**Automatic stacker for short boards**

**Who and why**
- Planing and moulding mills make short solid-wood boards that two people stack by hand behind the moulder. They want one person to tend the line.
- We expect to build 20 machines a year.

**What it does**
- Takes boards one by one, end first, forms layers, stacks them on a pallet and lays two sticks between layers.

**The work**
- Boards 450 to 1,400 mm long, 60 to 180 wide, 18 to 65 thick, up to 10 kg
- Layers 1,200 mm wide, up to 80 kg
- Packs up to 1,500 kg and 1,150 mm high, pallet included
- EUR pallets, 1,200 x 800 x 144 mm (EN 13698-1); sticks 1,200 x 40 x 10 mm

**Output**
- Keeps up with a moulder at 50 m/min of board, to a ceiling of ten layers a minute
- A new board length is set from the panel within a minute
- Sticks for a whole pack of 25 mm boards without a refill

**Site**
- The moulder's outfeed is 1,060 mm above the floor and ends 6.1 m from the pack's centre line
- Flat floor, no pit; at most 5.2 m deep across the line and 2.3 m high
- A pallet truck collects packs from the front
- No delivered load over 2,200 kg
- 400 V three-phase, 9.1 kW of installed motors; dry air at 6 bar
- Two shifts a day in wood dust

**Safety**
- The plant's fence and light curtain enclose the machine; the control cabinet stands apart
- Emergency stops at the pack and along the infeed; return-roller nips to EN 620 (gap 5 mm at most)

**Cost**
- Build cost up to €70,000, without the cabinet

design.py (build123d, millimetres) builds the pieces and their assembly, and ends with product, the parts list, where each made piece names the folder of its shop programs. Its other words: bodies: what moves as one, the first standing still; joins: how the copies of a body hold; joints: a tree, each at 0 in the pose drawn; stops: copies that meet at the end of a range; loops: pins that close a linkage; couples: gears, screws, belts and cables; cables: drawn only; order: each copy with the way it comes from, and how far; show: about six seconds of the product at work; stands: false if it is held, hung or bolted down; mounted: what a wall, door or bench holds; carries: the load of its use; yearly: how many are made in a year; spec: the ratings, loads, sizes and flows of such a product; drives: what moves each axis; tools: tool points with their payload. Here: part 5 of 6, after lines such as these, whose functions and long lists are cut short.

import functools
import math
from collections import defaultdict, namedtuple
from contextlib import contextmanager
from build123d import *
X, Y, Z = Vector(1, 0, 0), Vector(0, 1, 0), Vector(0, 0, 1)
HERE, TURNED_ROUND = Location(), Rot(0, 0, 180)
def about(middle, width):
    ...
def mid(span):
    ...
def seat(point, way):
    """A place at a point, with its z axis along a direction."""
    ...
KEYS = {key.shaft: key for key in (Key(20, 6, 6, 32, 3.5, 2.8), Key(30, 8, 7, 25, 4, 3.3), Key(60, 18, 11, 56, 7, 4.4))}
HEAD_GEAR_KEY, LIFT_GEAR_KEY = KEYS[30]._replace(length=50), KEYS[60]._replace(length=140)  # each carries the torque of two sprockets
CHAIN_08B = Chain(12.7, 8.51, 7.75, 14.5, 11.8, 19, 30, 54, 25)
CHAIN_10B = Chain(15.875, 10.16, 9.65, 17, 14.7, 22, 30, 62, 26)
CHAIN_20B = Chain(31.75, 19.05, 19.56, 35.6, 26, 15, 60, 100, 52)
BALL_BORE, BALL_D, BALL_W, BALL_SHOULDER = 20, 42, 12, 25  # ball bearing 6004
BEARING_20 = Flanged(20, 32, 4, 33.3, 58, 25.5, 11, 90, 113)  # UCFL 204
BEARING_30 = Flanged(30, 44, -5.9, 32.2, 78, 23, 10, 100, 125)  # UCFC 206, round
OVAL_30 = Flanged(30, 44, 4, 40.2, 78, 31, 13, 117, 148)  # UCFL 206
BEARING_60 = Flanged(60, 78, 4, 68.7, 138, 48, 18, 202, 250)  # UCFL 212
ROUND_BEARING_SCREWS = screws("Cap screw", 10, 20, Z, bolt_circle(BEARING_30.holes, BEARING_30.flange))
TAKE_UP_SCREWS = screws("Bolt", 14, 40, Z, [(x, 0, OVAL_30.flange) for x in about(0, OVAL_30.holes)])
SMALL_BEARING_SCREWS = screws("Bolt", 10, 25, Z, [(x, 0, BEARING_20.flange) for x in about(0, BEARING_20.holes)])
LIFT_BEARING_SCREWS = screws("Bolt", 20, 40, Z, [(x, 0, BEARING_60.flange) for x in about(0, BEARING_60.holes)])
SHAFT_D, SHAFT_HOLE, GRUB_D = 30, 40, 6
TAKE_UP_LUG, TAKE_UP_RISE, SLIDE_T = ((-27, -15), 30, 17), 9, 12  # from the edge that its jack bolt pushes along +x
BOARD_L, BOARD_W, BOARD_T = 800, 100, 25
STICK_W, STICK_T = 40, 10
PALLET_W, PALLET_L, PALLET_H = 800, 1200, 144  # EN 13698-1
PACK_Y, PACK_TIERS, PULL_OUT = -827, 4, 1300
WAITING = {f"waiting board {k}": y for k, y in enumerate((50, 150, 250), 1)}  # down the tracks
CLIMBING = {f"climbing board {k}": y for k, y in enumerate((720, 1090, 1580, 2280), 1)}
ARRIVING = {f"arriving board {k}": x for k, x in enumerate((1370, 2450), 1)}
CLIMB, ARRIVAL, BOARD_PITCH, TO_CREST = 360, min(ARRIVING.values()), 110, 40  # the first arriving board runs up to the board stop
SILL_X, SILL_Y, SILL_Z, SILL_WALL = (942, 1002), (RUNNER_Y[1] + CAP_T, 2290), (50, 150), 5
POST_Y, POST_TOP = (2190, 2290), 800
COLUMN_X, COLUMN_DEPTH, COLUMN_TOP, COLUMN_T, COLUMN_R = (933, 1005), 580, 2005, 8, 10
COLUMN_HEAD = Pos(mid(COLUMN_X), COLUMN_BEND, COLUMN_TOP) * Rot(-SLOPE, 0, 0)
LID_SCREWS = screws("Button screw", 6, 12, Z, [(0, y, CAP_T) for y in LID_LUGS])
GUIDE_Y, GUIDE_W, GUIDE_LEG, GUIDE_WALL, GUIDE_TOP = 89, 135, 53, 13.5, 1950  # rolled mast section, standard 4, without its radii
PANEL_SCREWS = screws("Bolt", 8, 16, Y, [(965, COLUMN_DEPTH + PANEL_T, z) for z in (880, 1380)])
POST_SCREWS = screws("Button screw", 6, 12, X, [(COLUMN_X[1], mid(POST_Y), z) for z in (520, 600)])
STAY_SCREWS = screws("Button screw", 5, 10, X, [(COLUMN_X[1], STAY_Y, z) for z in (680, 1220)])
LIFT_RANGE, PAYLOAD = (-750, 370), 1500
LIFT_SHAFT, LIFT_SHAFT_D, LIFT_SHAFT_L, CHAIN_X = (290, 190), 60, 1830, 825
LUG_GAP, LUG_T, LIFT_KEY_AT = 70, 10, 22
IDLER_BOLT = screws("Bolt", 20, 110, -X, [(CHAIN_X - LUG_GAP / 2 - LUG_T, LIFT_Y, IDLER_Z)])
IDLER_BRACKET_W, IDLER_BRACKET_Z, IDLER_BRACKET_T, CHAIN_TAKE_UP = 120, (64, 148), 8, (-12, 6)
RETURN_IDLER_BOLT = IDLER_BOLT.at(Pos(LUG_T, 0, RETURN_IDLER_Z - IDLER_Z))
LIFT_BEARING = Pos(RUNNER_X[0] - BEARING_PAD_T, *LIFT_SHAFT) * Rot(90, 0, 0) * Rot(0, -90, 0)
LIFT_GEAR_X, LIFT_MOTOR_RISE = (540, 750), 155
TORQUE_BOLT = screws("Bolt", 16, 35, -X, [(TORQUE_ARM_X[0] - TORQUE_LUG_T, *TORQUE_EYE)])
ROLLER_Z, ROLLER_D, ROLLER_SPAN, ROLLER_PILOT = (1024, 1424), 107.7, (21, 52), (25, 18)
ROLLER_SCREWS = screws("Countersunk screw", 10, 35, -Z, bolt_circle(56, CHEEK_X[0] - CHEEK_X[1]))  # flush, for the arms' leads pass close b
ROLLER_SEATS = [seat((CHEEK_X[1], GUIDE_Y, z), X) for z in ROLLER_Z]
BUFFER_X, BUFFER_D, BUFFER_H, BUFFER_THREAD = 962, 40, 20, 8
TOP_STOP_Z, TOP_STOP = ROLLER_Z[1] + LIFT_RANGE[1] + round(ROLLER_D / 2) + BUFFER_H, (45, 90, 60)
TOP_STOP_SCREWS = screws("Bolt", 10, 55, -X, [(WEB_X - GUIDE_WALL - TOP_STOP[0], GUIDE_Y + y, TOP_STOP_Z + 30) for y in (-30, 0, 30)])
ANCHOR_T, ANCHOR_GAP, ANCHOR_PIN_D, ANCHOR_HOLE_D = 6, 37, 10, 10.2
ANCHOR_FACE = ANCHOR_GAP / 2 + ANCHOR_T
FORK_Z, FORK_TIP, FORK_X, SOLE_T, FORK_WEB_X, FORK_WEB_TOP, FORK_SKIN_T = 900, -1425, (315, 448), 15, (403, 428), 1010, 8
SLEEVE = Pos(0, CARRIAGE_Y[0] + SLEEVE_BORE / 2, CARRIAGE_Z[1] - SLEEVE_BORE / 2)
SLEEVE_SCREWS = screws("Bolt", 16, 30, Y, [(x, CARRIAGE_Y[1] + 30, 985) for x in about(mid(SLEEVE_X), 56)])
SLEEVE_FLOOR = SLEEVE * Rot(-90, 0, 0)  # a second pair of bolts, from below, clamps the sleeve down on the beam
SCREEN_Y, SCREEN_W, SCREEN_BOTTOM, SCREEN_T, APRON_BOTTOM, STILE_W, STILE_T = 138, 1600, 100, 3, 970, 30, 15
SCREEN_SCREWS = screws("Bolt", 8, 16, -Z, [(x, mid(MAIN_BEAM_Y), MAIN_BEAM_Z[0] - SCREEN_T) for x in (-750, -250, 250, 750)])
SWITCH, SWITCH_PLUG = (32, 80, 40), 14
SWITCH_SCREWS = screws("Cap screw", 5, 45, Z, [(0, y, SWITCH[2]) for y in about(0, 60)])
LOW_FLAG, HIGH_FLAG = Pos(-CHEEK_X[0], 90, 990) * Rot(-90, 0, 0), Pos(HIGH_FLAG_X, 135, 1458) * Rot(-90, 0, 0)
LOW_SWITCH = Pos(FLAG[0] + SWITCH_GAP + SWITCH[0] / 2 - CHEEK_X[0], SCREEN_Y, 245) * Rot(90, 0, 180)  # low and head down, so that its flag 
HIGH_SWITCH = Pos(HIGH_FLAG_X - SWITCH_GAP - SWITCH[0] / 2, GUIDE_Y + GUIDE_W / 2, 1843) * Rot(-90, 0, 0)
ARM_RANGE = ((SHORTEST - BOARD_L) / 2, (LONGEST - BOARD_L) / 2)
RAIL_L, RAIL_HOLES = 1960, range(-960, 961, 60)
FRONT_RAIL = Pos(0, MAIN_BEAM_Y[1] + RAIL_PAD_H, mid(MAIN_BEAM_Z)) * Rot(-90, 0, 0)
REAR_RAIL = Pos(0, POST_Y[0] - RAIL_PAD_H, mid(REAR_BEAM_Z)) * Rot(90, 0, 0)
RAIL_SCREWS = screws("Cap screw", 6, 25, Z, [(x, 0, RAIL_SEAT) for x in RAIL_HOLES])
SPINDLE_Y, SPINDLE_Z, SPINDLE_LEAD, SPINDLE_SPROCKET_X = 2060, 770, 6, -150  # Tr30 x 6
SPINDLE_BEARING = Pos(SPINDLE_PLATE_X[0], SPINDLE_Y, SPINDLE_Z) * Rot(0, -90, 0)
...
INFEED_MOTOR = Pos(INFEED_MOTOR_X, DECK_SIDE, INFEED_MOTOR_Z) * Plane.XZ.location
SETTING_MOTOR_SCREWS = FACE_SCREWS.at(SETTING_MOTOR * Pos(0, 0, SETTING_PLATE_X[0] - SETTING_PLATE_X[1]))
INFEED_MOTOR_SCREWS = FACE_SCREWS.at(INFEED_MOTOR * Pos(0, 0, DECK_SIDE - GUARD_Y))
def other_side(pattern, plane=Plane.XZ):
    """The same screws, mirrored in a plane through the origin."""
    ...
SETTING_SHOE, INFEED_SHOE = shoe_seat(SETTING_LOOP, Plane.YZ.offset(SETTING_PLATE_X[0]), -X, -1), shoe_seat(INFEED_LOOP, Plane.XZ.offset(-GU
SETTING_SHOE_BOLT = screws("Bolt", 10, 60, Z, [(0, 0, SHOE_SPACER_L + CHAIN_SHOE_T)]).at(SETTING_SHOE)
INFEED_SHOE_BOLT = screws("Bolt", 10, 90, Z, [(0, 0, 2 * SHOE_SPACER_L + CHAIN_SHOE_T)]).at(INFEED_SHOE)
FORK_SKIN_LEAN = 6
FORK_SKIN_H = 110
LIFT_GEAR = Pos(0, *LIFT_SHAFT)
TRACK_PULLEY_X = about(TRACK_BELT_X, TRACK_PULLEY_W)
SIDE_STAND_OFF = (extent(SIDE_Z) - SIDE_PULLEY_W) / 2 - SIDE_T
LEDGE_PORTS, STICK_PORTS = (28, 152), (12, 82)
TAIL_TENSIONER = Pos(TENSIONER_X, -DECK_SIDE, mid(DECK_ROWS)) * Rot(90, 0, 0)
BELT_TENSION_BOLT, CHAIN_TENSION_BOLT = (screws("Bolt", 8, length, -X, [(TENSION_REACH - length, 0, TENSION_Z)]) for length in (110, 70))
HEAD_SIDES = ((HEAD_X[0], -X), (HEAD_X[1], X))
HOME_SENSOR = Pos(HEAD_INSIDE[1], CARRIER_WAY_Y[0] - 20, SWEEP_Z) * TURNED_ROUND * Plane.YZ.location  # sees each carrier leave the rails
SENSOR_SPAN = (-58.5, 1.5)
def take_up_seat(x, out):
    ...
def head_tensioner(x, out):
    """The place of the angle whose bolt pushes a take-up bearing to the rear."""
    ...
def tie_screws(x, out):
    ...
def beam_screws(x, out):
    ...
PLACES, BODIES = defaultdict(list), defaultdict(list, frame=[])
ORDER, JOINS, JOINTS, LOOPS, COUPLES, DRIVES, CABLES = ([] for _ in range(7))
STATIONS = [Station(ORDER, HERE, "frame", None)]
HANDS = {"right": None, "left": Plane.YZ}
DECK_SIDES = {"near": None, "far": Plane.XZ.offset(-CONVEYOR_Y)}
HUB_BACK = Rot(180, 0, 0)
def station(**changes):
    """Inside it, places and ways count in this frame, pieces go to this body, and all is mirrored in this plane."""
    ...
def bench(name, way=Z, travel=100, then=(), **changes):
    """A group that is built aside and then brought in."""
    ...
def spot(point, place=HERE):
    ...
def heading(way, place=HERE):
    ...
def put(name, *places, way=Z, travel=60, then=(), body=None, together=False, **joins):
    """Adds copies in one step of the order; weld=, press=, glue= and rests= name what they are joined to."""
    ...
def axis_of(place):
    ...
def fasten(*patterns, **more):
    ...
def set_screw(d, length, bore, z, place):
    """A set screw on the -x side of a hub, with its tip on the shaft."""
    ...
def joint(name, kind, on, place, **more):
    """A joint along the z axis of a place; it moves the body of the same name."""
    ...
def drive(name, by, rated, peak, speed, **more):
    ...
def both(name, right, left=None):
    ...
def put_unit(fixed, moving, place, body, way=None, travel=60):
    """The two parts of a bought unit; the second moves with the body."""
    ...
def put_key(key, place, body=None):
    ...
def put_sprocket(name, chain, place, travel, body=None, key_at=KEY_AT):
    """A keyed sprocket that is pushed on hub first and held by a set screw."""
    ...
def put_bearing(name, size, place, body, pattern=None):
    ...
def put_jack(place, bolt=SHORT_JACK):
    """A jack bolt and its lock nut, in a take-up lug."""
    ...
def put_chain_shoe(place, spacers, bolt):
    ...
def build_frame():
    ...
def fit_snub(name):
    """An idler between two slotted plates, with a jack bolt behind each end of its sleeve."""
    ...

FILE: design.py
def build_lift():
    joint("lift", "slide", "frame", Pos(0, GUIDE_Y, mid(ROLLER_Z)), range=LIFT_RANGE)
    with bench("screen", Y, 220):
        apron = put("Screen apron")
        stiles = [put("Screen stile", Pos(x, 0, 0), way=-Z, weld=apron) for x in (0, SCREEN_W - STILE_W)]
        rails = [put(name, way=-Y, weld=stiles) for name in ("Screen mid rail", "Screen low rail")]
        put("Sensor post", way=Y, weld=rails[1])
        put("Wire mesh", way=Y, weld=[apron, *rails])
    fasten(SCREEN_SCREWS)
    for place in (LOW_SWITCH, HIGH_SWITCH):
        put("Limit sensor", place, way=axis_of(place), then=[X * 150])
        fasten(SWITCH_SCREWS.at(place), then=[X * 150])
    idlers = defaultdict(dict)
    for hand, plane in HANDS.items():
        with station(mirror=plane):
            for k, name in enumerate((f"{hand} upper idler", f"{hand} lower idler")):
                place = LIFT_LOOP.axle(k) * Pos(0, 0, CHAIN_X)
                _, idlers[hand][name] = put_unit("Idler sleeve", "Idler sprocket", place, joint(name, "hinge", "frame", place), way=Z, travel=180)
            fasten(IDLER_BOLT, RETURN_IDLER_BOLT)
            for k, (wall, travel) in enumerate(((LUG_T, 20), (IDLER_BRACKET_T, 32))):
                put("Nut M20", LIFT_LOOP.axle(k) * Pos(0, 0, CHAIN_X + LUG_GAP / 2 + wall), way=X, travel=travel)
    with bench("carriage", Z, 1200, body="lift"):
        beam = put("Carriage beam")
        for hand, plane in HANDS.items():
            with station(mirror=plane):
                with bench(f"{hand} fork", X, 520):
                    back = put("Sleeve back", SLEEVE)
                    ends = [put("Sleeve plate", SLEEVE * Rot(90, 0, 0), weld=back), put("Sleeve back", SLEEVE_FLOOR, way=-Z, weld=back)]
                    socket = put("Sleeve plate", SLEEVE * Rot(180, 0, 0), way=-Y, weld=ends)
                    sole = put("Fork sole", way=-Y, weld=socket)
                    web = put("Fork web", weld=[socket, ends[0], sole])
                    foot = FORK_WEB_X[1] + FORK_SKIN_H * math.sin(math.radians(FORK_SKIN_LEAN))
                    put("Fork skin", Pos(foot, 0, FORK_Z) * Rot(0, -FORK_SKIN_LEAN, 0), way=X, weld=[socket, sole, web])
                cheek = put("Carriage cheek", way=X, weld=beam)
                put("Anchor plate", *[Pos(x, 0, 0) for x in about(CHAIN_X, ANCHOR_GAP + ANCHOR_T)], way=Y, weld=beam)
        put("Sensor flag", LOW_FLAG, HIGH_FLAG, way=Y, weld=cheek)
        for hand, plane in HANDS.items():
            with station(mirror=plane):
                fasten(SLEEVE_SCREWS, SLEEVE_SCREWS.at(SLEEVE_FLOOR * SLEEVE.inverse()))
                for level, place in zip(("lower", "upper"), ROLLER_SEATS):
                    put_unit("Roller stub", "Guide roller", place, joint(f"{hand} {level} roller", "hinge", "lift", place * Pos(0, 0, mid(ROLLER_SPAN))))
                    fasten(ROLLER_SCREWS.at(place))
    shaft, wheels = LIFT_LOOP.axle(2), {}
    joint("lift shaft", "hinge", "frame", shaft)
    with bench("lift drive", Z, 250, [Y * 600]):
        gear = shaft * Pos(0, 0, mid(LIFT_GEAR_X))
        put("Lift shaft", shaft, body="lift shaft")
        put_key(LIFT_GEAR_KEY, gear, "lift shaft")
        motor = [put("Lift gearmotor", LIFT_GEAR, way=X, travel=420), put("Lift output", gear, body="lift shaft", together=True)]
        fasten(set_screw(8, 10, LIFT_SHAFT_D, 114, gear), body="lift shaft")
        for hand, plane in HANDS.items():
            with station(mirror=plane):
                wheels[hand] = put_sprocket("Lift sprocket", CHAIN_20B, shaft * Pos(0, 0, CHAIN_X) * HUB_BACK, 160, "lift shaft", LIFT_KEY_AT)
                put_bearing("Lift bearing", BEARING_60, LIFT_BEARING, "lift shaft")
    fasten(TORQUE_BOLT)
    for hand, plane in HANDS.items():
        with station(mirror=plane):
            fasten(LIFT_BEARING_SCREWS.at(LIFT_BEARING), then=[Z * 200, Y * 600])
            snub = fit_snub(f"{hand} snub")
            chain = put("Lift chain", Pos(CHAIN_X, 0, 0))
            laid_on()
            anchor = put("Anchor link", Pos(CHAIN_X, 0, 0), way=-X, travel=70, then=[Z * -150], body="lift")
            put("Nut M10", *[seat((CHAIN_X + ANCHOR_FACE, pin.X, pin.Y), X) for pin in ANCHOR_PINS], way=X, travel=15, body="lift")
            COUPLES.append({"follows": "lift shaft", "drive": "lift", "ratio": -360 / (CHAIN_20B.teeth * CHAIN_20B.pitch), "between": [wheels[hand], anchor], "belt": chain})
            COUPLES.extend({"follows": name, "drive": "lift shaft", "ratio": round(heading(X).X), "between": [idler, wheels[hand]], "belt": chain} for name, idler in idlers[hand].items())
            COUPLES.append({"follows": f"{hand} snub", "drive": "lift shaft", "between": [snub, wheels[hand]], "belt": chain, "crossed": True})
            with bench(f"{hand} top stop", Z, 180):
                put("Top stop")
                put("Lift buffer", seat((BUFFER_X, GUIDE_Y, TOP_STOP_Z), -Z), way=-Z, travel=15)
            fasten(TOP_STOP_SCREWS)
    drive("lift", motor, 27000, 43000, 100, brake=True)  # 19.8 N m x 115 x 0.92 on a pitch radius of 76 mm


def laid_on():
    """The last piece is a belt or chain that is laid round its wheels."""
    steps = STATIONS[-1].steps
    steps[-1] = {"put": steps[-1]["put"], "in_place": "wound"}  # chains are closed by a link, track belts slipped on, other belts spliced


def weld_arm(hand):
    beam = put("Right track beam", TRACK)
    put("Nut bar", way=-Y, travel=140, weld=beam)
    front = put("Front saddle", way=-Y, weld=beam)
    saddle = put("Rear saddle", way=Y, weld=beam)
    for place, plate in zip(SADDLE_PADS, (front, saddle)):
        put("Saddle pad", place, way=axis_of(place), weld=plate)
    put("Nut fork", way=-Z, weld=[beam, saddle])
    neck = put("Neck plate", travel=150, weld=[put("Neck packer", way=X, weld=beam), front])
    put("Neck strut", TRACK, way=-X, weld=[neck, front])
    with station(frame=ARM * TRACK):
        spacers = [put("Bed spacer", Pos(0, y, 0), way=-X, weld=beam) for y in BED_SPACERS_Y]
        bed = put("Belt bed", way=-X, weld=spacers)
        put("Take-up lug", TRACK_JACK, way=-X, weld=put("Idler plate", way=-X, weld=bed))
        put("Track drive plate", way=Y, weld=bed)
        feet = [put("Channel foot", Pos(0, y, 0), weld=beam) for y in SIDE_FEET_Y]
        channel = put("Right side channel", weld=feet)
        put("Side bed", way=-X, weld=channel)
        put("Take-up lug", SIDE_SLIDE * MOTOR_JACK, weld=channel)
        put("Right funnel", weld=beam)
    bed = put("Feed bed", weld=put("Dead plate", way=-X, weld=neck))
    put("Take-up lug", FEED_SLIDE * MOTOR_JACK, weld=put("Feed top plate", weld=[neck, bed]))
    arm = put("Right arm beam", way=X, weld=neck)
    put("Photocell tab", way=-Z, weld=arm)
    put("Tip plate", way=-Y, weld=arm)
    put("Cylinder plate", CYLINDER_SEAT, way=X, weld=arm)
    put("Cylinder bracket", weld=arm)
    for y, bearing_side in zip(HOOPS_Y, BEARING_SIDES):
        hoops = [put("Bearing hoop" if side == bearing_side else "Plain hoop", Pos(0, y + side * (HOOP_GAP + HOOP_T) / 2, 0), weld=arm) for side in (1, -1)]
        put("Stick shelf", Pos(0, y, 0), way=-Z, weld=hoops)
        put("Stripper lug", Pos(0, y, 0), way=-Z, weld=hoops)
        put("Hoop web", Pos(0, y, 0), way=-X, weld=hoops)
        put("Outer stick guide", Pos(0, y, 0), way=-Y, travel=65, weld=hoops)
    if hand == "left":
        stop = put("Board stop", way=X, weld=[beam, put("Stop gusset", way=X, weld=saddle)])
        put("Stop pad", way=-X, glue=stop)
    fasten(NECK_SCREWS)


def put_idler(name, pulley, axle, width, place, on, *arrival):
    """A pulley that runs on two ball bearings on a fixed axle."""
    joint(name, "hinge", on, place * Pos(0, 0, width / 2))
    with bench(name, *arrival):
        pin = put(axle, place)
        wheel = None
        for z, side in ((0, -1), (width - BALL_W, 1)):
            put("Bearing inner ring", place * Pos(0, 0, z), way=axis_of(place) * side, travel=30, press=pin)
            ring = put("Bearing outer ring", place * Pos(0, 0, z), body=name, together=True)
            wheel = wheel or put(pulley, place, way=axis_of(place), travel=width + 20, body=name)
            JOINS.append([ring, wheel, "press"])
    return wheel


def fit_grip_belt(kind, hand, arm, slide, axle, axle_screws):
    """A belt on upright pulleys that grips the boards' ends, with its motor on a take-up slide."""
    name, flange, low = f"{hand} {kind.lower()} belt", slide * Pos(0, 0, SLIDE_T), axle.position.Z
    joint(name, "hinge", arm, flange)
    place = slide * Pos(0, 0, low + SIDE_PULLEY_W - slide.position.Z) * HUB_BACK
    pulley = put("Side pulley", place, way=-X, travel=90, body=name)
    idler = put_idler(f"{hand} {kind.lower()} idler", "Side idler", f"{kind} axle", SIDE_PULLEY_W, axle, arm, -X, 100)
    put("Motor slide", slide)
    put_jack(slide * MOTOR_JACK)
    fasten(axle_screws, MOTOR_SLIDE_SCREWS.at(slide))
    with bench(f"{name} drive", Z, 90):
        motor = put_unit(f"{kind} gearmotor", f"{kind} output", flange, name)
        put_key(KEYS[BALL_BORE], flange * Pos(0, 0, -SIDE_KEY_AT), name)
    fasten(SIDE_DRIVE_SCREWS.at(flange))
    fasten(set_screw(GRUB_D, 10, BALL_BORE, SIDE_PULLEY_W / 3, place), body=name)
    belt = put(f"{kind} belt", Pos(0, 0, low + SIDE_PULLEY_W / 2))
    laid_on()
    COUPLES.append({"follows": f"{hand} {kind.lower()} idler", "drive": name, "between": [idler, pulley], "belt": belt})
    return motor


def fit_belts(hand, arm):
    name, place = f"{hand} track", TRACK_DRIVE
    joint(name, "hinge", arm, place)
    with bench(f"{hand} track drive", X, 100):
        motor = put_unit("Right track gearmotor", "Track output", place, name)
        put_key(KEYS[BALL_BORE], place * Pos(0, 0, -TRACK_KEY_AT), name)
    fasten(TRACK_DRIVE_SCREWS.at(place))
    place = place * Pos(0, 0, TRACK_PULLEY_X[1] - PULLEY_PLATE_X[1]) * HUB_BACK
    pulley = put("Track pulley", place, way=-X, travel=80, body=name)
    fasten(set_screw(GRUB_D, 10, BALL_BORE, TRACK_PULLEY_W + PULLEY_HUB[1] / 2, place), body=name)
    put("Idler slide", way=-X)
    fasten(IDLER_SLIDE_SCREWS)
    put_jack(TRACK_JACK)
    idler = put_idler(f"{hand} track idler", "Track idler", "Track axle", TRACK_PULLEY_W, seat((TRACK_PULLEY_X[0], 0, TRACK_AXLE_Z), X), arm, Z, 120)
    fasten(TRACK_AXLE_SCREW)
    COUPLES.append({"follows": f"{hand} track idler", "drive": name, "between": [idler, pulley], "belt": put("Track belt", Pos(TRACK_BELT_X, 0, 0))})
    laid_on()
    drive(name, motor, 24, 45, 830)  # 2.56 N m x 10 x 0.95; 0.72 m/s

    low = SIDE_Z[0] + SIDE_T + SIDE_STAND_OFF
    motor = fit_grip_belt("Side", hand, arm, SIDE_SLIDE, Pos(SIDE_AXLE_X, SIDE_AXLES_Y[0], low), SIDE_AXLE_SCREWS)
    drive(f"{hand} side belt", motor, 8.5, 16, 1380)  # 1.73 N m x 6 x 0.82; 0.7 m/s
    put("Cable clamp", TRACK_CLAMP, way=X)
    put("Earth lug", TRACK_BOND, way=X)
    fasten(CLAMP_SCREWS.at(TRACK_CLAMP), EARTH_SCREW.at(TRACK_BOND))


def fit_magazine(hand, arm):
    name, rock = f"{hand} stick pusher", f"{hand} rock shaft"
    pairs = [Pos(0, y, 0) for y in HOOPS_Y]
    joint(name, "slide", arm, STICK_CYLINDER, range=(0, STICK_STROKE))
    joint(rock, "hinge", arm, seat((ROCK_X, mid(ROCK_Y), ROCK_Z), Y))
    put("Inner stick guide", *pairs, way=-Y, travel=80)
    fasten(INNER_GUIDE_SCREWS.at(*pairs))
    put("Stick pusher", *pairs, way=X, travel=190, body=name)
    with bench(f"{hand} push bar", Y, 1150, body=name):
        bar = put("Push bar")
        put("Push lug", weld=bar)
        lugs = [put("Pin lug", Pos(0, y + side * ((LEVER_T + PIN_LUG_T) / 2 + 1), 0), weld=bar) for y, side in zip(LEVERS_Y, BEARING_SIDES)]
    fasten(PUSHER_SCREWS.at(*pairs), body=name)
    lean = Rot(0, -math.degrees(math.atan2(LEVER_PIN[0] - ROCK_X, ROCK_Z - LEVER_PIN[1])), 0)
    levers = [Pos(ROCK_X, y, ROCK_Z) * lean for y in LEVERS_Y]
    first_hoop = len(PLACES["Bearing hoop"]) - len(HOOPS_Y) + 1
    for k, (y, side) in enumerate(zip(HOOPS_Y, BEARING_SIDES)):
        put("Rock bush", seat((ROCK_X, y + side * (HOOP_GAP / 2 + HOOP_T), ROCK_Z), Y * side), way=Y * side, travel=10, press=f"Bearing hoop-{first_hoop + k}")
    hubs = []
    for lever, lug, y, side in zip(levers, lugs, LEVERS_Y, BEARING_SIDES):
        hubs.append(put("Rock lever", lever, travel=220, body=rock))
        put("Lever pin", seat((LEVER_PIN[0], y - side * LEVER_T / 2, LEVER_PIN[1]), Y * side), way=Y * side, travel=26, body=name, press=lug)
    shaft = put("Rock shaft", Pos(ROCK_X, 0, ROCK_Z) * lean * Rot(-90, 0, 0), way=Y, travel=1250, body=rock)
    for lever, hub in zip(levers, hubs):
        put("Cross pin", lever * Rot(0, 90, 0), way=lever.x_axis.direction, travel=CROSS_PIN_L + 5, body=rock, press=[hub, shaft])
    LOOPS.append({"type": "slot", "between": [rock, name], "at": list(spot((LEVER_PIN[0], LEVERS_Y[1], LEVER_PIN[1]))), "axis": list(Y), "along": list(heading(Z, lean))})
    cylinder = put_unit("Stick cylinder", "Stick piston", STICK_CYLINDER, name, way=Y, travel=70)
    fasten(STICK_CYLINDER_SCREWS.at(STICK_CYLINDER))
    fasten(PUSH_LUG_SCREW, body=name)
    drive(name, cylinder, 410, 480, 100)  # bore 32 at 6 bar
    put("Valve block", VALVE_SEAT)
    fasten(VALVE_SCREWS.at(VALVE_SEAT))


def fit_feed(hand, arm):
    motor = fit_grip_belt("Feed", hand, arm, FEED_SLIDE, Pos(SIDE_AXLE_X, FEED_AXLES_Y[0], FEED_PULLEY_Z[0]), FEED_AXLE_SCREWS)
    drive(f"{hand} feed belt", motor, 12, 30, 1800)  # 1.27 N m x 10 x 0.95; 0.9 m/s, faster than the tracks, so that nothing pushes over the crest
    for place in (COUNT_EYE_SEAT, PACK_EYE_SEAT, STICK_EYE_SEAT):
        put("Photocell", place, way=axis_of(place))
        fasten(PHOTOCELL_SCREWS.at(place))


def fit_ledge(hand, arm):
    name, tie = f"{hand} ledge", f"{hand} tie rod"
    cranks = [f"{hand} rear crank", f"{hand} front crank"]
    joint(name, "slide", arm, CYLINDER_SEAT, range=(0, LEDGE_STROKE))
    short_ends = [place * Pos(-CRANK_SHORT, 0, LINK_T) for place in CRANKS]
    long_ends = [place * seat((0, CRANK_LONG, 0), -Z) for place in CRANKS]
    with bench(f"{hand} linkage", -Z, 80):
        for crank, place in zip(cranks, CRANKS):
            put("Bell crank", place, body=joint(crank, "hinge", arm, place * Pos(0, 0, LINK_T / 2)))
        put("Tie rod", Pos(short_ends[0].position + Z * LINK_PLAY), body=joint(tie, "hinge", cranks[0], short_ends[0] * Pos(0, 0, LINK_T / 2)))
        for crank, end in zip(cranks, short_ends):
            put("Shoulder screw", end, travel=25, body=crank)
    put("Shoulder screw", *[place * seat((0, 0, LINK_T + LINK_PLAY), -Z) for place in CRANKS], way=-Z, travel=25)
    put("Layer stop", seat((LAYER_STOP[0], ARM_Y[0], LAYER_STOP[1]), Y), way=Y, travel=15)
    put("Right cover", way=X, travel=220)
    fasten(COVER_SCREWS, TIP_SCREWS)
    put("Grommet", *[seat((COVER_X, y, z), X) for y, z in GROMMETS], way=X, travel=15)
    put("Right stripper", way=-Z, travel=140)
    fasten(STRIPPER_SCREWS.at(*[Pos(0, y, 0) for y in HOOPS_Y]))
    guides = [seat((LEDGE_X[1], y, CYLINDER_Z), X) for y in GUIDE_RODS_Y]
    with bench(name, -Z, 130, body=name):
        ledge = put("Right ledge")
        put("Ledge tab", *[Pos(0, y, TAB_Z) for y in CRANKS_Y], way=X, weld=ledge)
        housings = [put("Bush housing", place, way=X, weld=ledge) for place in guides]
        for place, housing in zip(guides, housings):
            put("Guide bush", place, way=X, travel=35, press=housing)
        put("Rod coupling", COUPLING_SEAT, way=X)
        fasten(COUPLING_SCREWS.at(COUPLING_SEAT))
    put("Guide rod", *[seat((ARM_X[1] - ARM_WALL, y, CYLINDER_Z), -X) for y in GUIDE_RODS_Y], way=-X, travel=140)
    fasten(GUIDE_ROD_SCREWS)
    put("Lock nut M16", COUPLING_SEAT * Pos(0, 0, BOSS_L), way=-Z, travel=110, body=name)
    cylinder = put_unit("Ledge cylinder", "Ledge piston", CYLINDER_SEAT, name, travel=170)
    fasten(CYLINDER_SCREWS.at(CYLINDER_SEAT))
    for crank, end in zip(cranks, long_ends):
        put("Shoulder screw", end, way=-Z, travel=25, body=crank)
    LOOPS.append({"type": "slot", "between": [name, cranks[0]], "at": list(spot(Vector(), long_ends[0])), "axis": list(Z), "along": list(Y)})
    LOOPS.append({"between": [tie, cranks[1]], "at": list(spot((0, 0, LINK_T / 2), short_ends[1])), "axis": list(Z)})
    drive(name, cylinder, 990, 1170, 170)  # bore 50 at 6 bar


def build_arms():
    for rail, blocks in ((FRONT_RAIL, FRONT_BLOCKS), (REAR_RAIL, REAR_BLOCKS)):
        put("Profile rail", rail, way=axis_of(rail), travel=100)
        for hand, plane in HANDS.items():
            with station(frame=ARM, body=f"{hand} arm", mirror=plane):
                put("Rail block", *blocks, together=True)
    for half in (0, 1):
        for rail in (FRONT_RAIL, REAR_RAIL):  # meanwhile each block stands over a screw of the other half
            fasten(RAIL_SCREWS._replace(places=RAIL_SCREWS.places[1 - half::2]).at(rail))
            ORDER[-1]["aside"] = {f"Rail block-{k}": [-math.remainder(place.position.X - half * RAIL_HOLES.step, 2 * RAIL_HOLES.step), 0, 0]
                                  for k, place in enumerate(PLACES["Rail block"], 1)}
    for hand, plane in HANDS.items():
        arm = f"{hand} arm"
        with station(frame=ARM, body=arm, mirror=plane):
            joint(arm, "slide", "frame", seat(FRONT_BLOCKS[0].position, X), range=ARM_RANGE)
            with bench(arm, Z, 1400):
                weld_arm(hand)
                with station(frame=ARM * TRACK):
                    fit_belts(hand, arm)
                fit_magazine(hand, arm)
                fit_feed(hand, arm)
                fit_ledge(hand, arm)
            fasten(BLOCK_SCREWS.at(*FRONT_BLOCKS), then=[Z * -300, Y * 700])
            put("Saddle shim", way=-Z)
            fasten(REAR_BLOCK_SCREWS)

def build_setting_drive():
    spindle, output = SETTING_LOOP.axle(0), SETTING_LOOP.axle(1)
    joint("spindle", "hinge", "frame", spindle)
    joint("setting motor", "hinge", "frame", SETTING_MOTOR)
    nuts = {}
    with bench("spindle", -Y, 200):
        screw = put("Setting spindle", spindle, body="spindle")
        wheel = put_sprocket("Drive sprocket", CHAIN_08B, spindle * Pos(0, 0, SPINDLE_SPROCKET_X), 900, "spindle")
        for hand, plane in HANDS.items():
            with station(mirror=plane):
                nuts[hand] = put("Spindle nut", ARM * NUT_SEAT, way=X, travel=620, body=f"{hand} arm")
                put_bearing("Spindle bearing", BEARING_20, SPINDLE_BEARING, "spindle")
    for hand, plane in HANDS.items():
        with station(mirror=plane):
            fasten(SMALL_BEARING_SCREWS.at(SPINDLE_BEARING), then=[Y * -80])
            fasten(NUT_SCREWS.at(ARM * NUT_SEAT), body=f"{hand} arm")
    motor = [put("Setting gearmotor", SETTING_MOTOR, way=X, travel=80), put("Setting output", output * Pos(0, 0, SETTING_PLATE_X[1]), body="setting motor", together=True)]
    fasten(SETTING_MOTOR_SCREWS)
    pinion = put_sprocket("Drive sprocket", CHAIN_08B, output * Pos(0, 0, SPINDLE_SPROCKET_X), 50, "setting motor")
    chain = put("Setting chain", Pos(SPINDLE_SPROCKET_X, 0, 0))
    laid_on()
    put_chain_shoe(SETTING_SHOE, 1, SETTING_SHOE_BOLT)
    for place in SETTING_SWITCHES:
        put("Limit sensor", place)
        fasten(SWITCH_SCREWS.at(place))
    COUPLES.extend([{"follows": "spindle", "drive": "right arm", "ratio": -360 / SPINDLE_LEAD, "between": [screw, nuts["right"]], "unit": True},
                    {"follows": "left arm", "drive": "spindle", "ratio": -SPINDLE_LEAD / 360, "between": [nuts["left"], screw], "unit": True},
                    {"follows": "setting motor", "drive": "spindle", "between": [pinion, wheel], "belt": chain}])
    drive("right arm", motor, 3500, 6000, 15, brake=True)  # 22 N m on a lead of 6 at 32%, for two arms


def put_tensioner(place, bolt):
    """An angle with a jack bolt and its lock nut."""
    put("Tensioner", place, way=axis_of(place))
    fasten(TENSIONER_SCREWS.at(place))
    nut = place * seat((-TENSIONER[1], 0, TENSION_Z), -X)
    put("Nut M8", nut, way=axis_of(nut), travel=50)
    fasten(bolt.at(place))


def put_drum(name, shaft, place, plates):
    """A welded drum between its two plates, in flange bearings."""
    joint(name, "hinge", "frame", place)
    core = put(shaft, place, body=name)
    ends = [put("Drum disc", place * Pos(0, 0, z), way=axis_of(place) * math.copysign(1, z), travel=120, body=name, weld=core) for z in about(0, INFEED_W - 2 * DRUM_DISC_T)]
    shell = put("Drum shell", place * Pos(0, 0, -INFEED_W / 2), way=-Y, travel=260, body=name, weld=ends)
    for (side, plane), plate in zip(DECK_SIDES.items(), plates):
        if plate == "Tail plate":
            with bench(f"{side} tail plate", -Y, mirror=plane):
                put("Tension lug", way=-Y, weld=put(plate))
        else:
            put(plate, way=Y if plane else -Y, travel=100)
        with station(mirror=plane):
            put_bearing("Flange bearing", BEARING_30, seat(place.position - Y * (DECK_SIDE + END_PLATE_T), -Y), name, ROUND_BEARING_SCREWS)
    return shell


def build_conveyor():
    halves = (HERE, TURNED_ROUND)
    for k, x in enumerate(TRESTLES_X, 1):
        with bench(f"trestle {k}", frame=CONVEYOR * Pos(x, 0, 0)):
            legs = [put("Trestle leg")]
            webs = [put("Trestle web", Pos(edge, 0, 0), way=Y, weld=legs) for edge in about(0, TRESTLE_W - LEG_T)]
            legs.append(put("Trestle leg", TURNED_ROUND, way=Y, weld=webs))
            for side, half, leg in zip(DECK_SIDES, halves, legs):
                with station(frame=CONVEYOR * Pos(x, 0, 0) * half):
                    put("Jack tab", way=-Y, weld=leg)
                    with bench(f"{side} shoe {k}", -Z, 120):
                        put("Shoe post", weld=put("Shoe plate"))
                    fasten(SHOE_SCREWS, JACK_SCREW)
    decks = [put("Front deck", travel=130), put("Tail deck", travel=130)]
    for x in range(DECK_X[0], DECK_X[1] - DUCT_PITCH + 1, DUCT_PITCH):
        put("Cable duct", Pos(x, 0, 0), way=X, travel=DECK_X[1] - x, glue=decks[x > SPLICE_X])
    for plane in DECK_SIDES.values():
        with station(mirror=plane):
            put("Splice plate", Pos(SPLICE_X, 0, 0), way=-Y)
            fasten(SPLICE_SCREWS.at(Pos(SPLICE_X, 0, 0)), LEG_SCREWS.at(*[Pos(x, 0, 0) for x in TRESTLES_X]))
    drum, output = INFEED_LOOP.axle(0, Plane.XZ), INFEED_LOOP.axle(1, Plane.XZ)
    with bench("drive end", -X, 220):
        drive_shell = put_drum("infeed", "Drive drum shaft", drum, ("Near drum plate", "Far drum plate"))
    with bench("tail end", X, 180):
        tail_shell = put_drum("tail drum", "Tail drum shaft", Pos(DRUMS_X[1], 0, DRUM_Z) * Plane.XZ.location, ("Tail plate", "Tail plate"))
    for plane in DECK_SIDES.values():
        with station(mirror=plane):
            fasten(DRIVE_PLATE_SCREWS, TAIL_PLATE_SCREWS)
            put_tensioner(TAIL_TENSIONER, BELT_TENSION_BOLT)
    belt = put("Infeed belt")
    laid_on()
    COUPLES.append({"follows": "tail drum", "drive": "infeed", "between": [tail_shell, drive_shell], "belt": belt})
    for k, x in enumerate(RETURNS_X, 1):
        with bench(f"return roller {k}", -Z, 130, frame=CONVEYOR * Pos(x, 0, 0)):
            put_unit("Return axle", "Return roller", Pos(0, 0, RETURN_Z), joint(f"return roller {k}", "hinge", "frame", seat((0, 0, RETURN_Z), -Y)))
            for half, way in zip(halves, (-Y, Y)):
                put("Roller hanger", half, way=way)
                fasten(RETURN_SCREW.at(half))
            put("Nip guard", way=-X)
            fasten(NIP_SCREW, other_side(NIP_SCREW))
        fasten(HANGER_SCREWS.at(*[Pos(x, 0, 0) * half for half in halves]))

    joint("infeed motor", "hinge", "frame", INFEED_MOTOR)
    put("Guard back", way=Y, travel=100)
    motor = [put("Infeed gearmotor", INFEED_MOTOR, way=-Y, travel=320), put("Infeed output", output * Pos(0, 0, -DECK_SIDE), body="infeed motor", together=True)]
    fasten(INFEED_MOTOR_SCREWS)
    wheels = [put_sprocket("Drive sprocket", CHAIN_08B, place * Pos(0, 0, -INFEED_CHAIN_Y), 50, body) for place, body in ((output, "infeed motor"), (drum, "infeed"))]
    COUPLES.append({"follows": "infeed motor", "drive": "infeed", "between": wheels, "belt": put("Infeed chain", Pos(0, INFEED_CHAIN_Y, 0))})
    laid_on()
    put_chain_shoe(INFEED_SHOE, 2, INFEED_SHOE_BOLT)
    drive("infeed", motor, 36, 70, 2250)  # 10 N m x 3.8 x 0.95; 150 m/min
    with bench("chain guard", Y):
        band = put("Guard band")
        put("Guard face", way=Y, weld=band)
        put("Guard flange", way=-Y, weld=band)
    fasten(GUARD_SCREWS)

    for name, posts in zip(("Short fence", "Long fence"), FENCE_POSTS_X):
        places = [Pos(x, 0, 0) for x in posts]
        with bench(name.lower(), Y):
            put("Fence post", *places, way=Y, weld=put(name))
        fasten(other_side(FENCE_SCREWS).at(*places))
    places = [Pos(x, 0, 0) for x in LANE_BRACKETS_X]
    put("Lane spacer", *places, way=-Y)
    put("Lane bracket", *places, way=-Y)
    fasten(LANE_BRACKET_SCREWS.at(*places))
    with bench("lane rail"):
        put("Lane arm", *places, way=-Y, weld=put("Lane rail"))
    put("Transfer table", way=-Y, travel=5)
    put("Earth lug", DECK_EARTH, way=-Y)
    fasten(LANE_CLAMP_SCREW.at(*places), TABLE_SCREWS, EARTH_SCREW.at(DECK_EARTH))
    put("Stop button", *DECK_BUTTONS, way=Y)
    fasten(STOP_BUTTON_SCREWS.at(*DECK_BUTTONS))
    for eye in EYES:
        with station(frame=CONVEYOR * eye):
            put("Photocell bracket", way=-Y)
            fasten(EYE_SCREWS)
            put("Photocell", PHOTOCELL_SEAT, way=X)
            fasten(PHOTOCELL_SCREWS.at(PHOTOCELL_SEAT))


def build_head():
    shafts, wheels = ("head", "head idler", "head take-up"), []
    put("Head foot", HEAD_FEET[1], way=-Y, weld=put("Far head plate"))
    put("Head tie", *[Pos(HEAD_INSIDE[0], y, z) for y, z in HEAD_TIES], way=-X)
    with bench("head beam", -X):
        beam = put("Head beam")
        for plane in (None, HEAD_MIDDLE):
            with station(mirror=plane):
                put("Head beam end", way=-X, weld=beam)
    fasten(tie_screws(*HEAD_SIDES[1]), beam_screws(*HEAD_SIDES[1]))
    for k, name in enumerate(shafts):
        axle = HEAD_LOOP.axle(k)
        joint(name, "hinge", "frame", axle)
        with bench(f"{name} shaft", -X, 160, body=name):
            put("Head idler shaft" if k else "Head drive shaft", axle)
            wheels.append([put_sprocket("Head sprocket", CHAIN_10B, axle * Pos(0, 0, x) * hub, 220) for x, hub in zip(HEAD_CHAINS_X, (HERE, HUB_BACK))])
    with bench("near head plate", -X):
        put("Head foot", HEAD_FEET[0], way=-Y, weld=put("Near head plate"))
    fasten(tie_screws(*HEAD_SIDES[0]), beam_screws(*HEAD_SIDES[0]))
    for (x, out), ways in zip(HEAD_SIDES, CARRIER_WAYS):
        for name, (y, z) in zip(shafts, HEAD_SHAFTS[:2]):
            put_bearing("Flange bearing", BEARING_30, seat((x, y, z), out), name, ROUND_BEARING_SCREWS)
        put_bearing("Take-up bearing", OVAL_30, take_up_seat(x, out), shafts[2], TAKE_UP_SCREWS)
        nuts = TAKE_UP_SCREWS.at(take_up_seat(x, out) * Pos(0, 0, -OVAL_30.flange - HEAD_PLATE_T))
        put("Nut M14", *[place * HUB_BACK * Rot(0, 0, 30) for place in nuts.places], way=-out, travel=16)
        put_tensioner(head_tensioner(x, out), CHAIN_TENSION_BOLT)
        put("Carrier rail", *ways, way=-out, travel=10, then=[Z * -30])
        fasten(CARRIER_WAY_SCREWS.at(*ways))
    for side, x in enumerate(HEAD_CHAINS_X):
        chain = put("Head chain", Pos(x, 0, 0))
        laid_on()
        COUPLES.extend({"follows": name, "drive": "head", "between": [pair[side], wheels[0][side]], "belt": chain} for name, pair in zip(shafts[1:], wheels[1:]))
    for place in FLIGHT_SEATS:
        flight = Pos(mid(HEAD_X), 0, 0) * place
        guided = CARRIER_WAY_Y[0] < place.position.Y and axis_of(place).Z < 0
        arrival = (Y, 460) if guided else (axis_of(place),)
        with bench(f"flight {len(PLACES['Flight flap']) + 1}", *arrival):
            put("Flight carrier", flight)
            put("Flight flap", flight, way=place.y_axis.direction)
            put("Washer M6", *[head * Pos(0, 0, -WASHER_T) for head in FLAP_SCREWS.at(flight).places], way=place.y_axis.direction, travel=10)
            fasten(FLAP_SCREWS.at(flight))
        fasten(FLIGHT_SCREW.at(*[Pos(x, 0, 0) * place for x in HEAD_CHAINS_X]))
    output, flange = HEAD_LOOP.axle(0) * Pos(0, 0, HEAD_X[1]), Pos(HEAD_X[1], *HEAD_SHAFTS[0]) * Plane.YZ.location
    put_key(HEAD_GEAR_KEY, output * Pos(0, 0, HEAD_KEY_AT), "head")
    motor = [put("Head gearmotor", flange, way=X, travel=140), put("Head output", output, body="head", together=True)]
    fasten(*[HEAD_MOTOR_SCREWS._replace(places=[flange * place]) for place in HEAD_MOTOR_SCREWS.places])
    drive("head", motor, 96, 190, 1240, brake=True)  # 14.5 N m x 7 x 0.95; a flight passes every 327 degrees
    put("Home sensor", HOME_SENSOR, way=X, travel=30)
    put("Lock nut M12", HOME_SENSOR * Pos(0, 0, -HEAD_PLATE_T) * HUB_BACK, way=X, travel=55)


def fit_panels_and_supply():
    put("Right panel", way=X, travel=80)
    put("Left panel", way=-X, travel=80)
    fasten(STAY_SCREWS, other_side(POST_SCREWS, Plane.YZ))
    for plane in HANDS.values():
        with station(mirror=plane):
            fasten(PANEL_SCREWS, then=[X * -120])
            put("Column lid", COLUMN_HEAD)
            put("Cable clamp", FRAME_CLAMP)
            put("Earth lug", FRAME_BOND)
            fasten(LID_SCREWS.at(COLUMN_HEAD), CLAMP_SCREWS.at(FRAME_CLAMP), EARTH_SCREW.at(FRAME_BOND))
    for name, place, pattern in (("Terminal box", BOX_SEAT, BOX_SCREWS), ("Air service unit", AIR_UNIT_SEAT, AIR_UNIT_SCREWS),
                                 ("Power supply", SUPPLY_SEAT, SUPPLY_SCREWS), ("Stop button", STOP_BUTTON_SEAT, STOP_BUTTON_SCREWS),
                                 ("Stop button", PACK_BUTTON_SEAT, STOP_BUTTON_SCREWS), ("Earth lug", FRAME_EARTH, EARTH_SCREW)):
        put(name, place, way=axis_of(place))
        fasten(pattern.at(place))


def load_work():
    """The pallet with four double layers, the layer on the ledges, the sticks, and the boards on their way."""
    opened = both("ledge", LEDGE_STROKE)
    with station(body="lift"):
        below = lay("Pallet", "pack", (0, PACK_Y, FORK_Z), Y * -PULL_OUT, {**opened, "layer": LAYER_DROP}, way=-Y, travel=PULL_OUT)
    with station(body="pack", frame=Pos(0, PACK_Y, 0)):
        z = FORK_Z + PALLET_H
        for _ in range(PACK_TIERS):
            for _ in range(2):
                below = put("Board layer", Pos(0, 0, z + BOARD_T / 2), way=-Y, travel=PULL_OUT, rests=below)
                z += BOARD_T
            below = [put("Stick", Pos(x, 0, z), way=-Y, travel=PULL_OUT, rests=below) for x in about(0, BOARD_L - 2 * STICK_W)]
            z += STICK_T
        layer = lay("Board layer", "layer", (0, 0, LEDGE_Z + BOARD_T / 2), Z * -LAYER_DROP, opened, travel=10, then=[Y * 1600, Z * 200])
        put("Stick", *[Pos(x, 0, LEDGE_Z + BOARD_T) for x in about(0, BOARD_L + 2 * (PILE_X - STICK_STROKE))], way=-Y, travel=PULL_OUT, body="layer", rests=layer)
    for hand, plane in HANDS.items():
        with station(frame=ARM, body=f"{hand} arm", mirror=plane):
            lay("Stick", f"{hand} stick", (PILE_X, PACK_Y, SHELF_Z), X * -STICK_STROKE, way=Y, travel=PULL_OUT)
            lay("Stick pile", f"{hand} pile", (PILE_X, PACK_Y, SHELF_Z + STICK_T), Y * PULL_OUT, way=Y, travel=PULL_OUT)
    with station(frame=Pos(0, 0, LEDGE_Z) * TRACK):
        boards = {name: put("Board", Pos(0, y, BOARD_T / 2), way=-Y, travel=450, then=[Z * 150], body=name) for name, y in reversed(CLIMBING.items())}
        first, *others = WAITING  # the first lies under the skids' noses, and runs on to the crest
        board = put("Board", Pos(0, WAITING[first], BOARD_T / 2), way=Y, travel=BOARD_PITCH, then=[Z * 150], body=first)
        joint(first, "slide", "frame", seat((0, WAITING[first], 0), -Y), range=(0, TO_CREST), lifts_off=True, holds_by=[board, "Track belt-1"])
        for name in others:
            lay("Board", name, (0, WAITING[name], BOARD_T / 2), Z * BOARD_PITCH, travel=150)
        ahead = {}
        for name, y in CLIMBING.items():
            lies = {"lifts_off": True, "holds_by": [boards[name], "Track belt-1"]} if y < SIDE_AXLES_Y[1] else {"loose": True}  # between the side belts, or before them
            joint(name, "slide", "frame", seat((0, y, 0), -Y), range=(0, CLIMB), after=dict(ahead), **lies)
            ahead[name] = CLIMB
    with station(frame=CONVEYOR):
        ahead = {}
        for name, x in ARRIVING.items():
            lay("Board", name, (x, DECK_SIDE - FENCE_T - 2 - BOARD_W / 2, BELT_TOP + BOARD_T / 2), X * -ARRIVAL, dict(ahead), travel=200)
            ahead[name] = ARRIVAL


def lay(name, body, point, run, after=None, **arrival):
    """Timber that only lies there, and the run that it makes once what is in its way has moved."""
    joint(body, "slide", STATIONS[-1].body, seat(point, run), range=(0, run.length), loose=True, after=after or {})
    return put(name, Pos(point), body=body, **arrival)


def route(*points):
    """Points at which a cable is tied to the body that is being built."""
    return [(STATIONS[-1].body, spot(point)) for point in points]


def cable(d, stations, finish="#8a8d90 plastic"):
    """A cable or hose along straight legs, whose corners are bent to a radius of 3.5 diameters, or less where a leg is short."""
    legs = [b - a for (_, a), (_, b) in zip(stations, stations[1:])]
    through = [(*stations[0], legs[0])]
    for (body, corner), before, after in zip(stations[1:], legs, legs[1:]):
        reach = min(3.5 * d * math.tan(math.radians(before.get_angle(after)) / 2), 0.49 * before.length, 0.49 * after.length)
        through += [(body, corner - before.normalized() * reach, before), (body, corner + after.normalized() * reach, after)]
    through.append((*stations[-1], legs[-1]))
    CABLES.append({"d": d, "finish": finish, "through": [[body, list(point), list(way.normalized())] for body, point, way in through]})


def from_gland(gland, z):
    """The start of a cable, down from one of the terminal box's glands."""
    mouth = (BOX_SEAT * Pos(gland[0], BOX[1] / 2 + GLAND_L, gland[1])).position
    return mouth.X, [("frame", mouth), ("frame", Vector(mouth.X, mouth.Y, z))]


def wire_arm(hand, feeds):
    """Four cables, the air hose and an earth wire rise to the arm in a slack loop, clamped at both ends"""
    boxed = SIDE_AXLES_Y[1] + (75 if hand == "right" else -75)
    on_track = [(-85, (85, 2100, -85), (85, 2182, -85)),
                (-130, (108, 1740, -110), (108, boxed, -110), (108, boxed, 150), (149, boxed, 210)),
                (-55, (61, 1640, -55), (60, 1540, -27), (60, 720, -27), (100, 620, -30), (100, 30, -30)),
                (-70, (72, 1560, -70), (72, 1460, -20.5), (72, 720, -20.5), (100, 620, -20.5), (100, 30, -20.5)),
                (-90, (99, 1600, -90), (99, 1460, -8), (99, 30, -8))]
    x, y, z = (FEED_SLIDE * Pos(0, 0, SLIDE_T) * Pos(FEED_PLUG)).position
    on_arm = [[], [],
              [(100, 20, -8), (100, -200, -8), (84, -230, -8), (84, -230, 150), (112, -230, 214), (112, -350, 214), (112, -420, 152), (112, -460, 152)],
              [(100, 20, 2), (100, -198, 2), (84, -219, 2), (84, -219, 150), (120, -219, 226), (120, -350, 226), (126, -420, 168), (126, -460, 168)],
              [(99, y, 8), (99, y, z), (x, y, z)]]
    arm, duct = f"{hand} arm", HOOP_DUCT[1] + 4
    for k, (d, feed, way, (rise, *along)) in enumerate(zip(ARM_LEADS, feeds, CLAMP_WAYS, on_track)):
        x, _, z = feed[-1][1]
        stations = feed + route((x, 2120, z), (x, 1560 - 20 * k, 260))
        x, y, _ = (TRACK_CLAMP * Pos(way)).position
        with station(frame=ARM * TRACK, body=arm, mirror=HANDS[hand]):
            stations += route((x, y, -500), (x, y, rise), *along)
        with station(frame=ARM, body=arm, mirror=HANDS[hand]):
            cable(d, stations + route(*on_arm[k]), *[HOSE] * (k == 3))
    with station(frame=ARM * TRACK, body=arm, mirror=HANDS[hand]):
        bond = route(*[(TRACK_BOND * Pos(LUG_MOUTH) * Pos(0, y, 0)).position for y in (330, 0)])
    with station(frame=FRAME_BOND * Pos(LUG_MOUTH), mirror=HANDS[hand]):
        cable(ARM_LEADS[-1], route((0, 0, 0), (0, 110, 0), (0, 700, 103)) + bond, EARTH_WIRE)
    with station(frame=ARM, body=arm, mirror=HANDS[hand]):
        cable(5, route((-4, -170, -16), (55, -170, -16), (55, -240, -16), (84, -240, -16), (84, -240, 150), (104, -240, duct), (104, -350, duct), (106, -420, 168), (106, -460, 168)))
        cable(5, route((92, -321, 10), (82, -321, 10), (82, -321, 190), (116, -420, 174), (116, -460, 174)))
        cable(5, route((18, -810, 251), (75, -810, 251), (75, -650, 251), (112, -615, 172), (112, -580, 172)))
        top = ARM_Z[1] + VALVE[2]
        for x, port, ledge_port, (y, z) in zip((108, 128), STICK_PORTS[::-1], LEDGE_PORTS, GROMMETS):
            inlet, ledge_inlet = (STICK_CYLINDER * Pos(0, 33, port)).position, (CYLINDER_SEAT * Pos(8, 41, ledge_port)).position
            cable(6, route((x, -545, top), (x, -545, 280), (inlet.X, inlet.Y, 280), inlet), HOSE)
            cable(6, route((x, -515, top), (x, -515, 300), (x - 10, y, 300), (105, y, z), (170, y, z), ledge_inlet + Y * 35, ledge_inlet), HOSE)
        y, z = GROMMETS[2]
        cable(3, route((106, -580, 160), (106, -620, 160), (82, -650, STICK_CYLINDER_Z), (82, -676, STICK_CYLINDER_Z)))
        cable(3, route((120, -580, z), (120, y, z), (160, y, z), (250, CYLINDER_Y + 55, CYLINDER_Z), (250, CYLINDER_Y + 29, CYLINDER_Z)))


def wire_machine():
    """The front row of glands feeds the arms, the lift and the setting drive; the middle row the feed belts, the setting limits
    and the conveyor's stop buttons; the rear row the supply, the conveyor and the head"""
    front, middle, rear = (iter(row) for row in GLANDS)
    top, edge, side = SILL_Z[1] + 7, POST_Y[0] - 45, SILL_X[0] - 8
    feeds = {"right": [], "left": []}
    *lead_ways, hose_way, feed_way, _ = (spot(way, FRAME_CLAMP).X for way in CLAMP_WAYS)
    for k, way in enumerate(lead_ways):
        x, start = from_gland(next(front), 300)
        feeds["left"].append(start + route((x, 2288 - 11 * k, top), (-way, 2288 - 11 * k, top)))
    feeds["left"].append(route((105, 2340, 665), (165, 2340, 665), (140, 2340, 340), (140, 2254, top), (-hose_way, 2254, top)))
    low_plug, high_plug = (spot((0, -SWITCH[1] / 2 - SWITCH_PLUG, SWITCH[2] / 2), place) for place in (LOW_SWITCH, HIGH_SWITCH))
    low = [(-side, 640, 126), (-884, 440, 290), (-884, 175, 290), (low_plug.X, 175, 335), (low_plug.X, low_plug.Y, 335), low_plug]
    high = [(-side, 720, 140), (-side, 450, 225), (-985, 450, 225), (-985, 450, 1840), high_plug + (0, 70, 36), high_plug + Z * 36, high_plug]
    for end in (high, low):
        x, start = from_gland(next(front), top)
        cable(5, start + route((x, edge, top), (x - 80, POST_Y[0] - 5, end[0][2]), (-side, POST_Y[0] - 5, end[0][2]), *end))
    x, start = from_gland(next(front), 380)
    cable(10, start + route((x, 2150, 380), (x, 2150, SETTING_MOTOR_Z), (170, 2150, SETTING_MOTOR_Z)))
    for _ in range(3):
        feeds["right"].insert(0, from_gland(next(front), top)[1])
    feeds["right"].append(route((105, 2305, 665), (165, 2305, 665), (165, 2348, 300), (hose_way, 2348, 300), (hose_way, 2348, top)))
    x, start = from_gland(next(middle), 320)
    feeds["left"].append(start + route((x - 120, 2297, top), (-feed_way, 2297, top)))
    feeds["right"].append(from_gland(next(middle), 320)[1] + route((feed_way, 2360, top)))
    for hand in HANDS:
        wire_arm(hand, feeds[hand])
    for place, lane, toward in zip(SETTING_SWITCHES, (630, 645), (1, -1)):
        plug, over = spot((0, -SWITCH[1] / 2 - SWITCH_PLUG, SWITCH[2] / 2), place), POST_TOP + 4
        _, start = from_gland(next(middle), 430)
        cable(5, start + route((lane, 2420, 430), (lane, 2300, over), (lane, 2232, over), (plug.X + 90 * toward, 2232, over),
                               (plug.X + 70 * toward, 2232, 828), (plug.X, 2232, 828), plug))
    stop = [(side, 720, 95), (side, 560, 200), (side, 450, 225), (985, 450, 225), (960, 450, 1400), (COLUMN_X[1], 450, 1400)]
    y, z = LIFT_SHAFT[0], LIFT_SHAFT[1] + LIFT_MOTOR_RISE
    encoder = [(side, y + 960, 112), (mid(LIFT_GEAR_X), y + 960, z), (mid(LIFT_GEAR_X), y + 860, z)]
    motor = [(side, y + 1100, 134), (780, y + 860, z), (780, y + 560, z)]
    for d, end in ((6, stop), (7, encoder), (13, motor)):
        x, start = from_gland(next(front), top)
        cable(d, start + route((x, edge, top), (x + 110, edge, end[0][2]), (side, edge, end[0][2]), *end))
    outlet, inlet = spot((0, -36, 26), STOP_BUTTON_SEAT), spot((-36, 0, 26), PACK_BUTTON_SEAT)  # the pack's button is wired on from the column's
    cable(6, route(outlet, outlet - Z * 40, (1010, 450, 1290), (1010, 450, 206), (1010, -150, 206), (1040, -430, 178),
                   (1040, -430, 900), (1040, inlet.Y, 940), inlet - Z * 45, inlet))

    frame_lug, deck_lug = (spot(LUG_MOUTH, place) for place in (FRAME_EARTH, CONVEYOR * DECK_EARTH))
    cable(6, from_gland(next(rear), 260)[1] + route(frame_lug + Z * 50, frame_lug), EARTH_WIRE)
    for k, (d, end) in enumerate([(5, AIR_UNIT_SEAT * Pos(AIR_UNIT_SOCKET))] + [(8, SUPPLY_SEAT * Pos(mouth)) for mouth in SUPPLY_SOCKETS]):
        x, start = from_gland(next(rear), 420 - 15 * k)
        inlet = end.position
        cable(d, start + route((x - 70, 2410, 420 - 15 * k), (inlet.X + 25, 2380, 420 - 15 * k), (inlet.X, inlet.Y, 480), inlet))
    groove, behind = CONVEYOR_Y + DECK_SIDE - DUCT_DEPTH / 2, CONVEYOR_Y + DECK_SIDE + 80
    motor = [(-1345, groove, 954.5), (-1345, behind, 954.5), (-1345, behind, 735), (-1400, 2780, 735), (-1660, 2780, 735), (-1660, 2720, 790), (-1660, 2655, 790)]
    eye = [(-1354, groove, 968), (-1354, 2935, 968), (-1354, 2935, 1050)]
    for d, end in ((11, motor), (5, eye)):
        x, start = from_gland(next(rear), 380)
        cable(d, start + route((x, behind, 380), (x, behind, end[0][2]), (x, groove, end[0][2]), *end))
    first, second, third = (spot((0, 36, 26), CONVEYOR * place) for place in DECK_BUTTONS)
    for inlet, toward in ((first, 1), (second, -1)):
        x, start = from_gland(next(middle), 360)
        cable(6, start + route((x, behind, 360), (x, behind, 963), (x, groove, 963), (inlet.X + 50 * toward, groove, 963), inlet - Z * 30, inlet))
    cable(6, route(second + X * 20, second + (20, 0, -30), (second.X + 70, groove, 963), (third.X - 50, groove, 963), third - Z * 30, third))
    x, start = from_gland(next(rear), 380)
    groove, z = 2 * CONVEYOR_Y - groove, mid(DUCT_Z)
    cable(5, start + route((x, 2600, 380), (540, 2600, z), (540, groove, z), (2666, groove, z), (2666, 2555, z), (2744, 2555, z), (2744, 2555, 1050)))
    face = HEAD_X[1] + 8
    plug = spot((0, 0, SENSOR_SPAN[0]), HOME_SENSOR)
    home = [(face, 2600, 1192), plug + (36, 60, 0), plug + X * 36, plug]
    fan = [(face, 2380, 1182), (face, 2275, 1240), (1320, 2275, 1380), (1320, 2275, 1495), (1320, 2200, 1495)]
    motor = [(face, 2380, 1168), (face, 2305, 1205), (1100, 2305, 1380), (1100, 2305, 1507), (1100, 2210, 1507)]
    for k, (d, end) in enumerate(((5, home), (9, fan), (13, motor))):
        low, back = 330 + 20 * k, 2980 - 20 * k
        _, start = from_gland(next(rear), low)
        cable(d, start + route((face, back - 560, low), (face, back - 560, low + 400), (face, back, low + 400), (face, back, end[0][2]), *end))
    cable(6, from_gland(next(rear), 410)[1] + route((700, 2500, 410), (deck_lug.X, deck_lug.Y, 410), deck_lug), EARTH_WIRE)

def build_machine():
    build_frame()
    build_lift()
    build_arms()
    build_setting_drive()
    fit_panels_and_supply()
    with bench("conveyor", Y, 600, frame=CONVEYOR):
        build_conveyor()
    with bench("sweeping head", Y, 1100):
        build_head()
    fasten(HEAD_FOOT_SCREWS.at(*HEAD_FEET))
    for plane in (None, HEAD_MIDDLE):
        with station(mirror=plane):
            put("Head cleat", way=Y, travel=170)
            fasten(CLEAT_HEAD_SCREWS)
    fasten(other_side(CLEAT_DECK_SCREWS).at(CONVEYOR))
    wire_machine()
    load_work()
    for hand, plane in HANDS.items():  # the skids are set on the first boards
        with station(frame=ARM, body=f"{hand} arm", mirror=plane):
            put("Hold-down skid", way=-X)
            fasten(SKID_SCREWS)
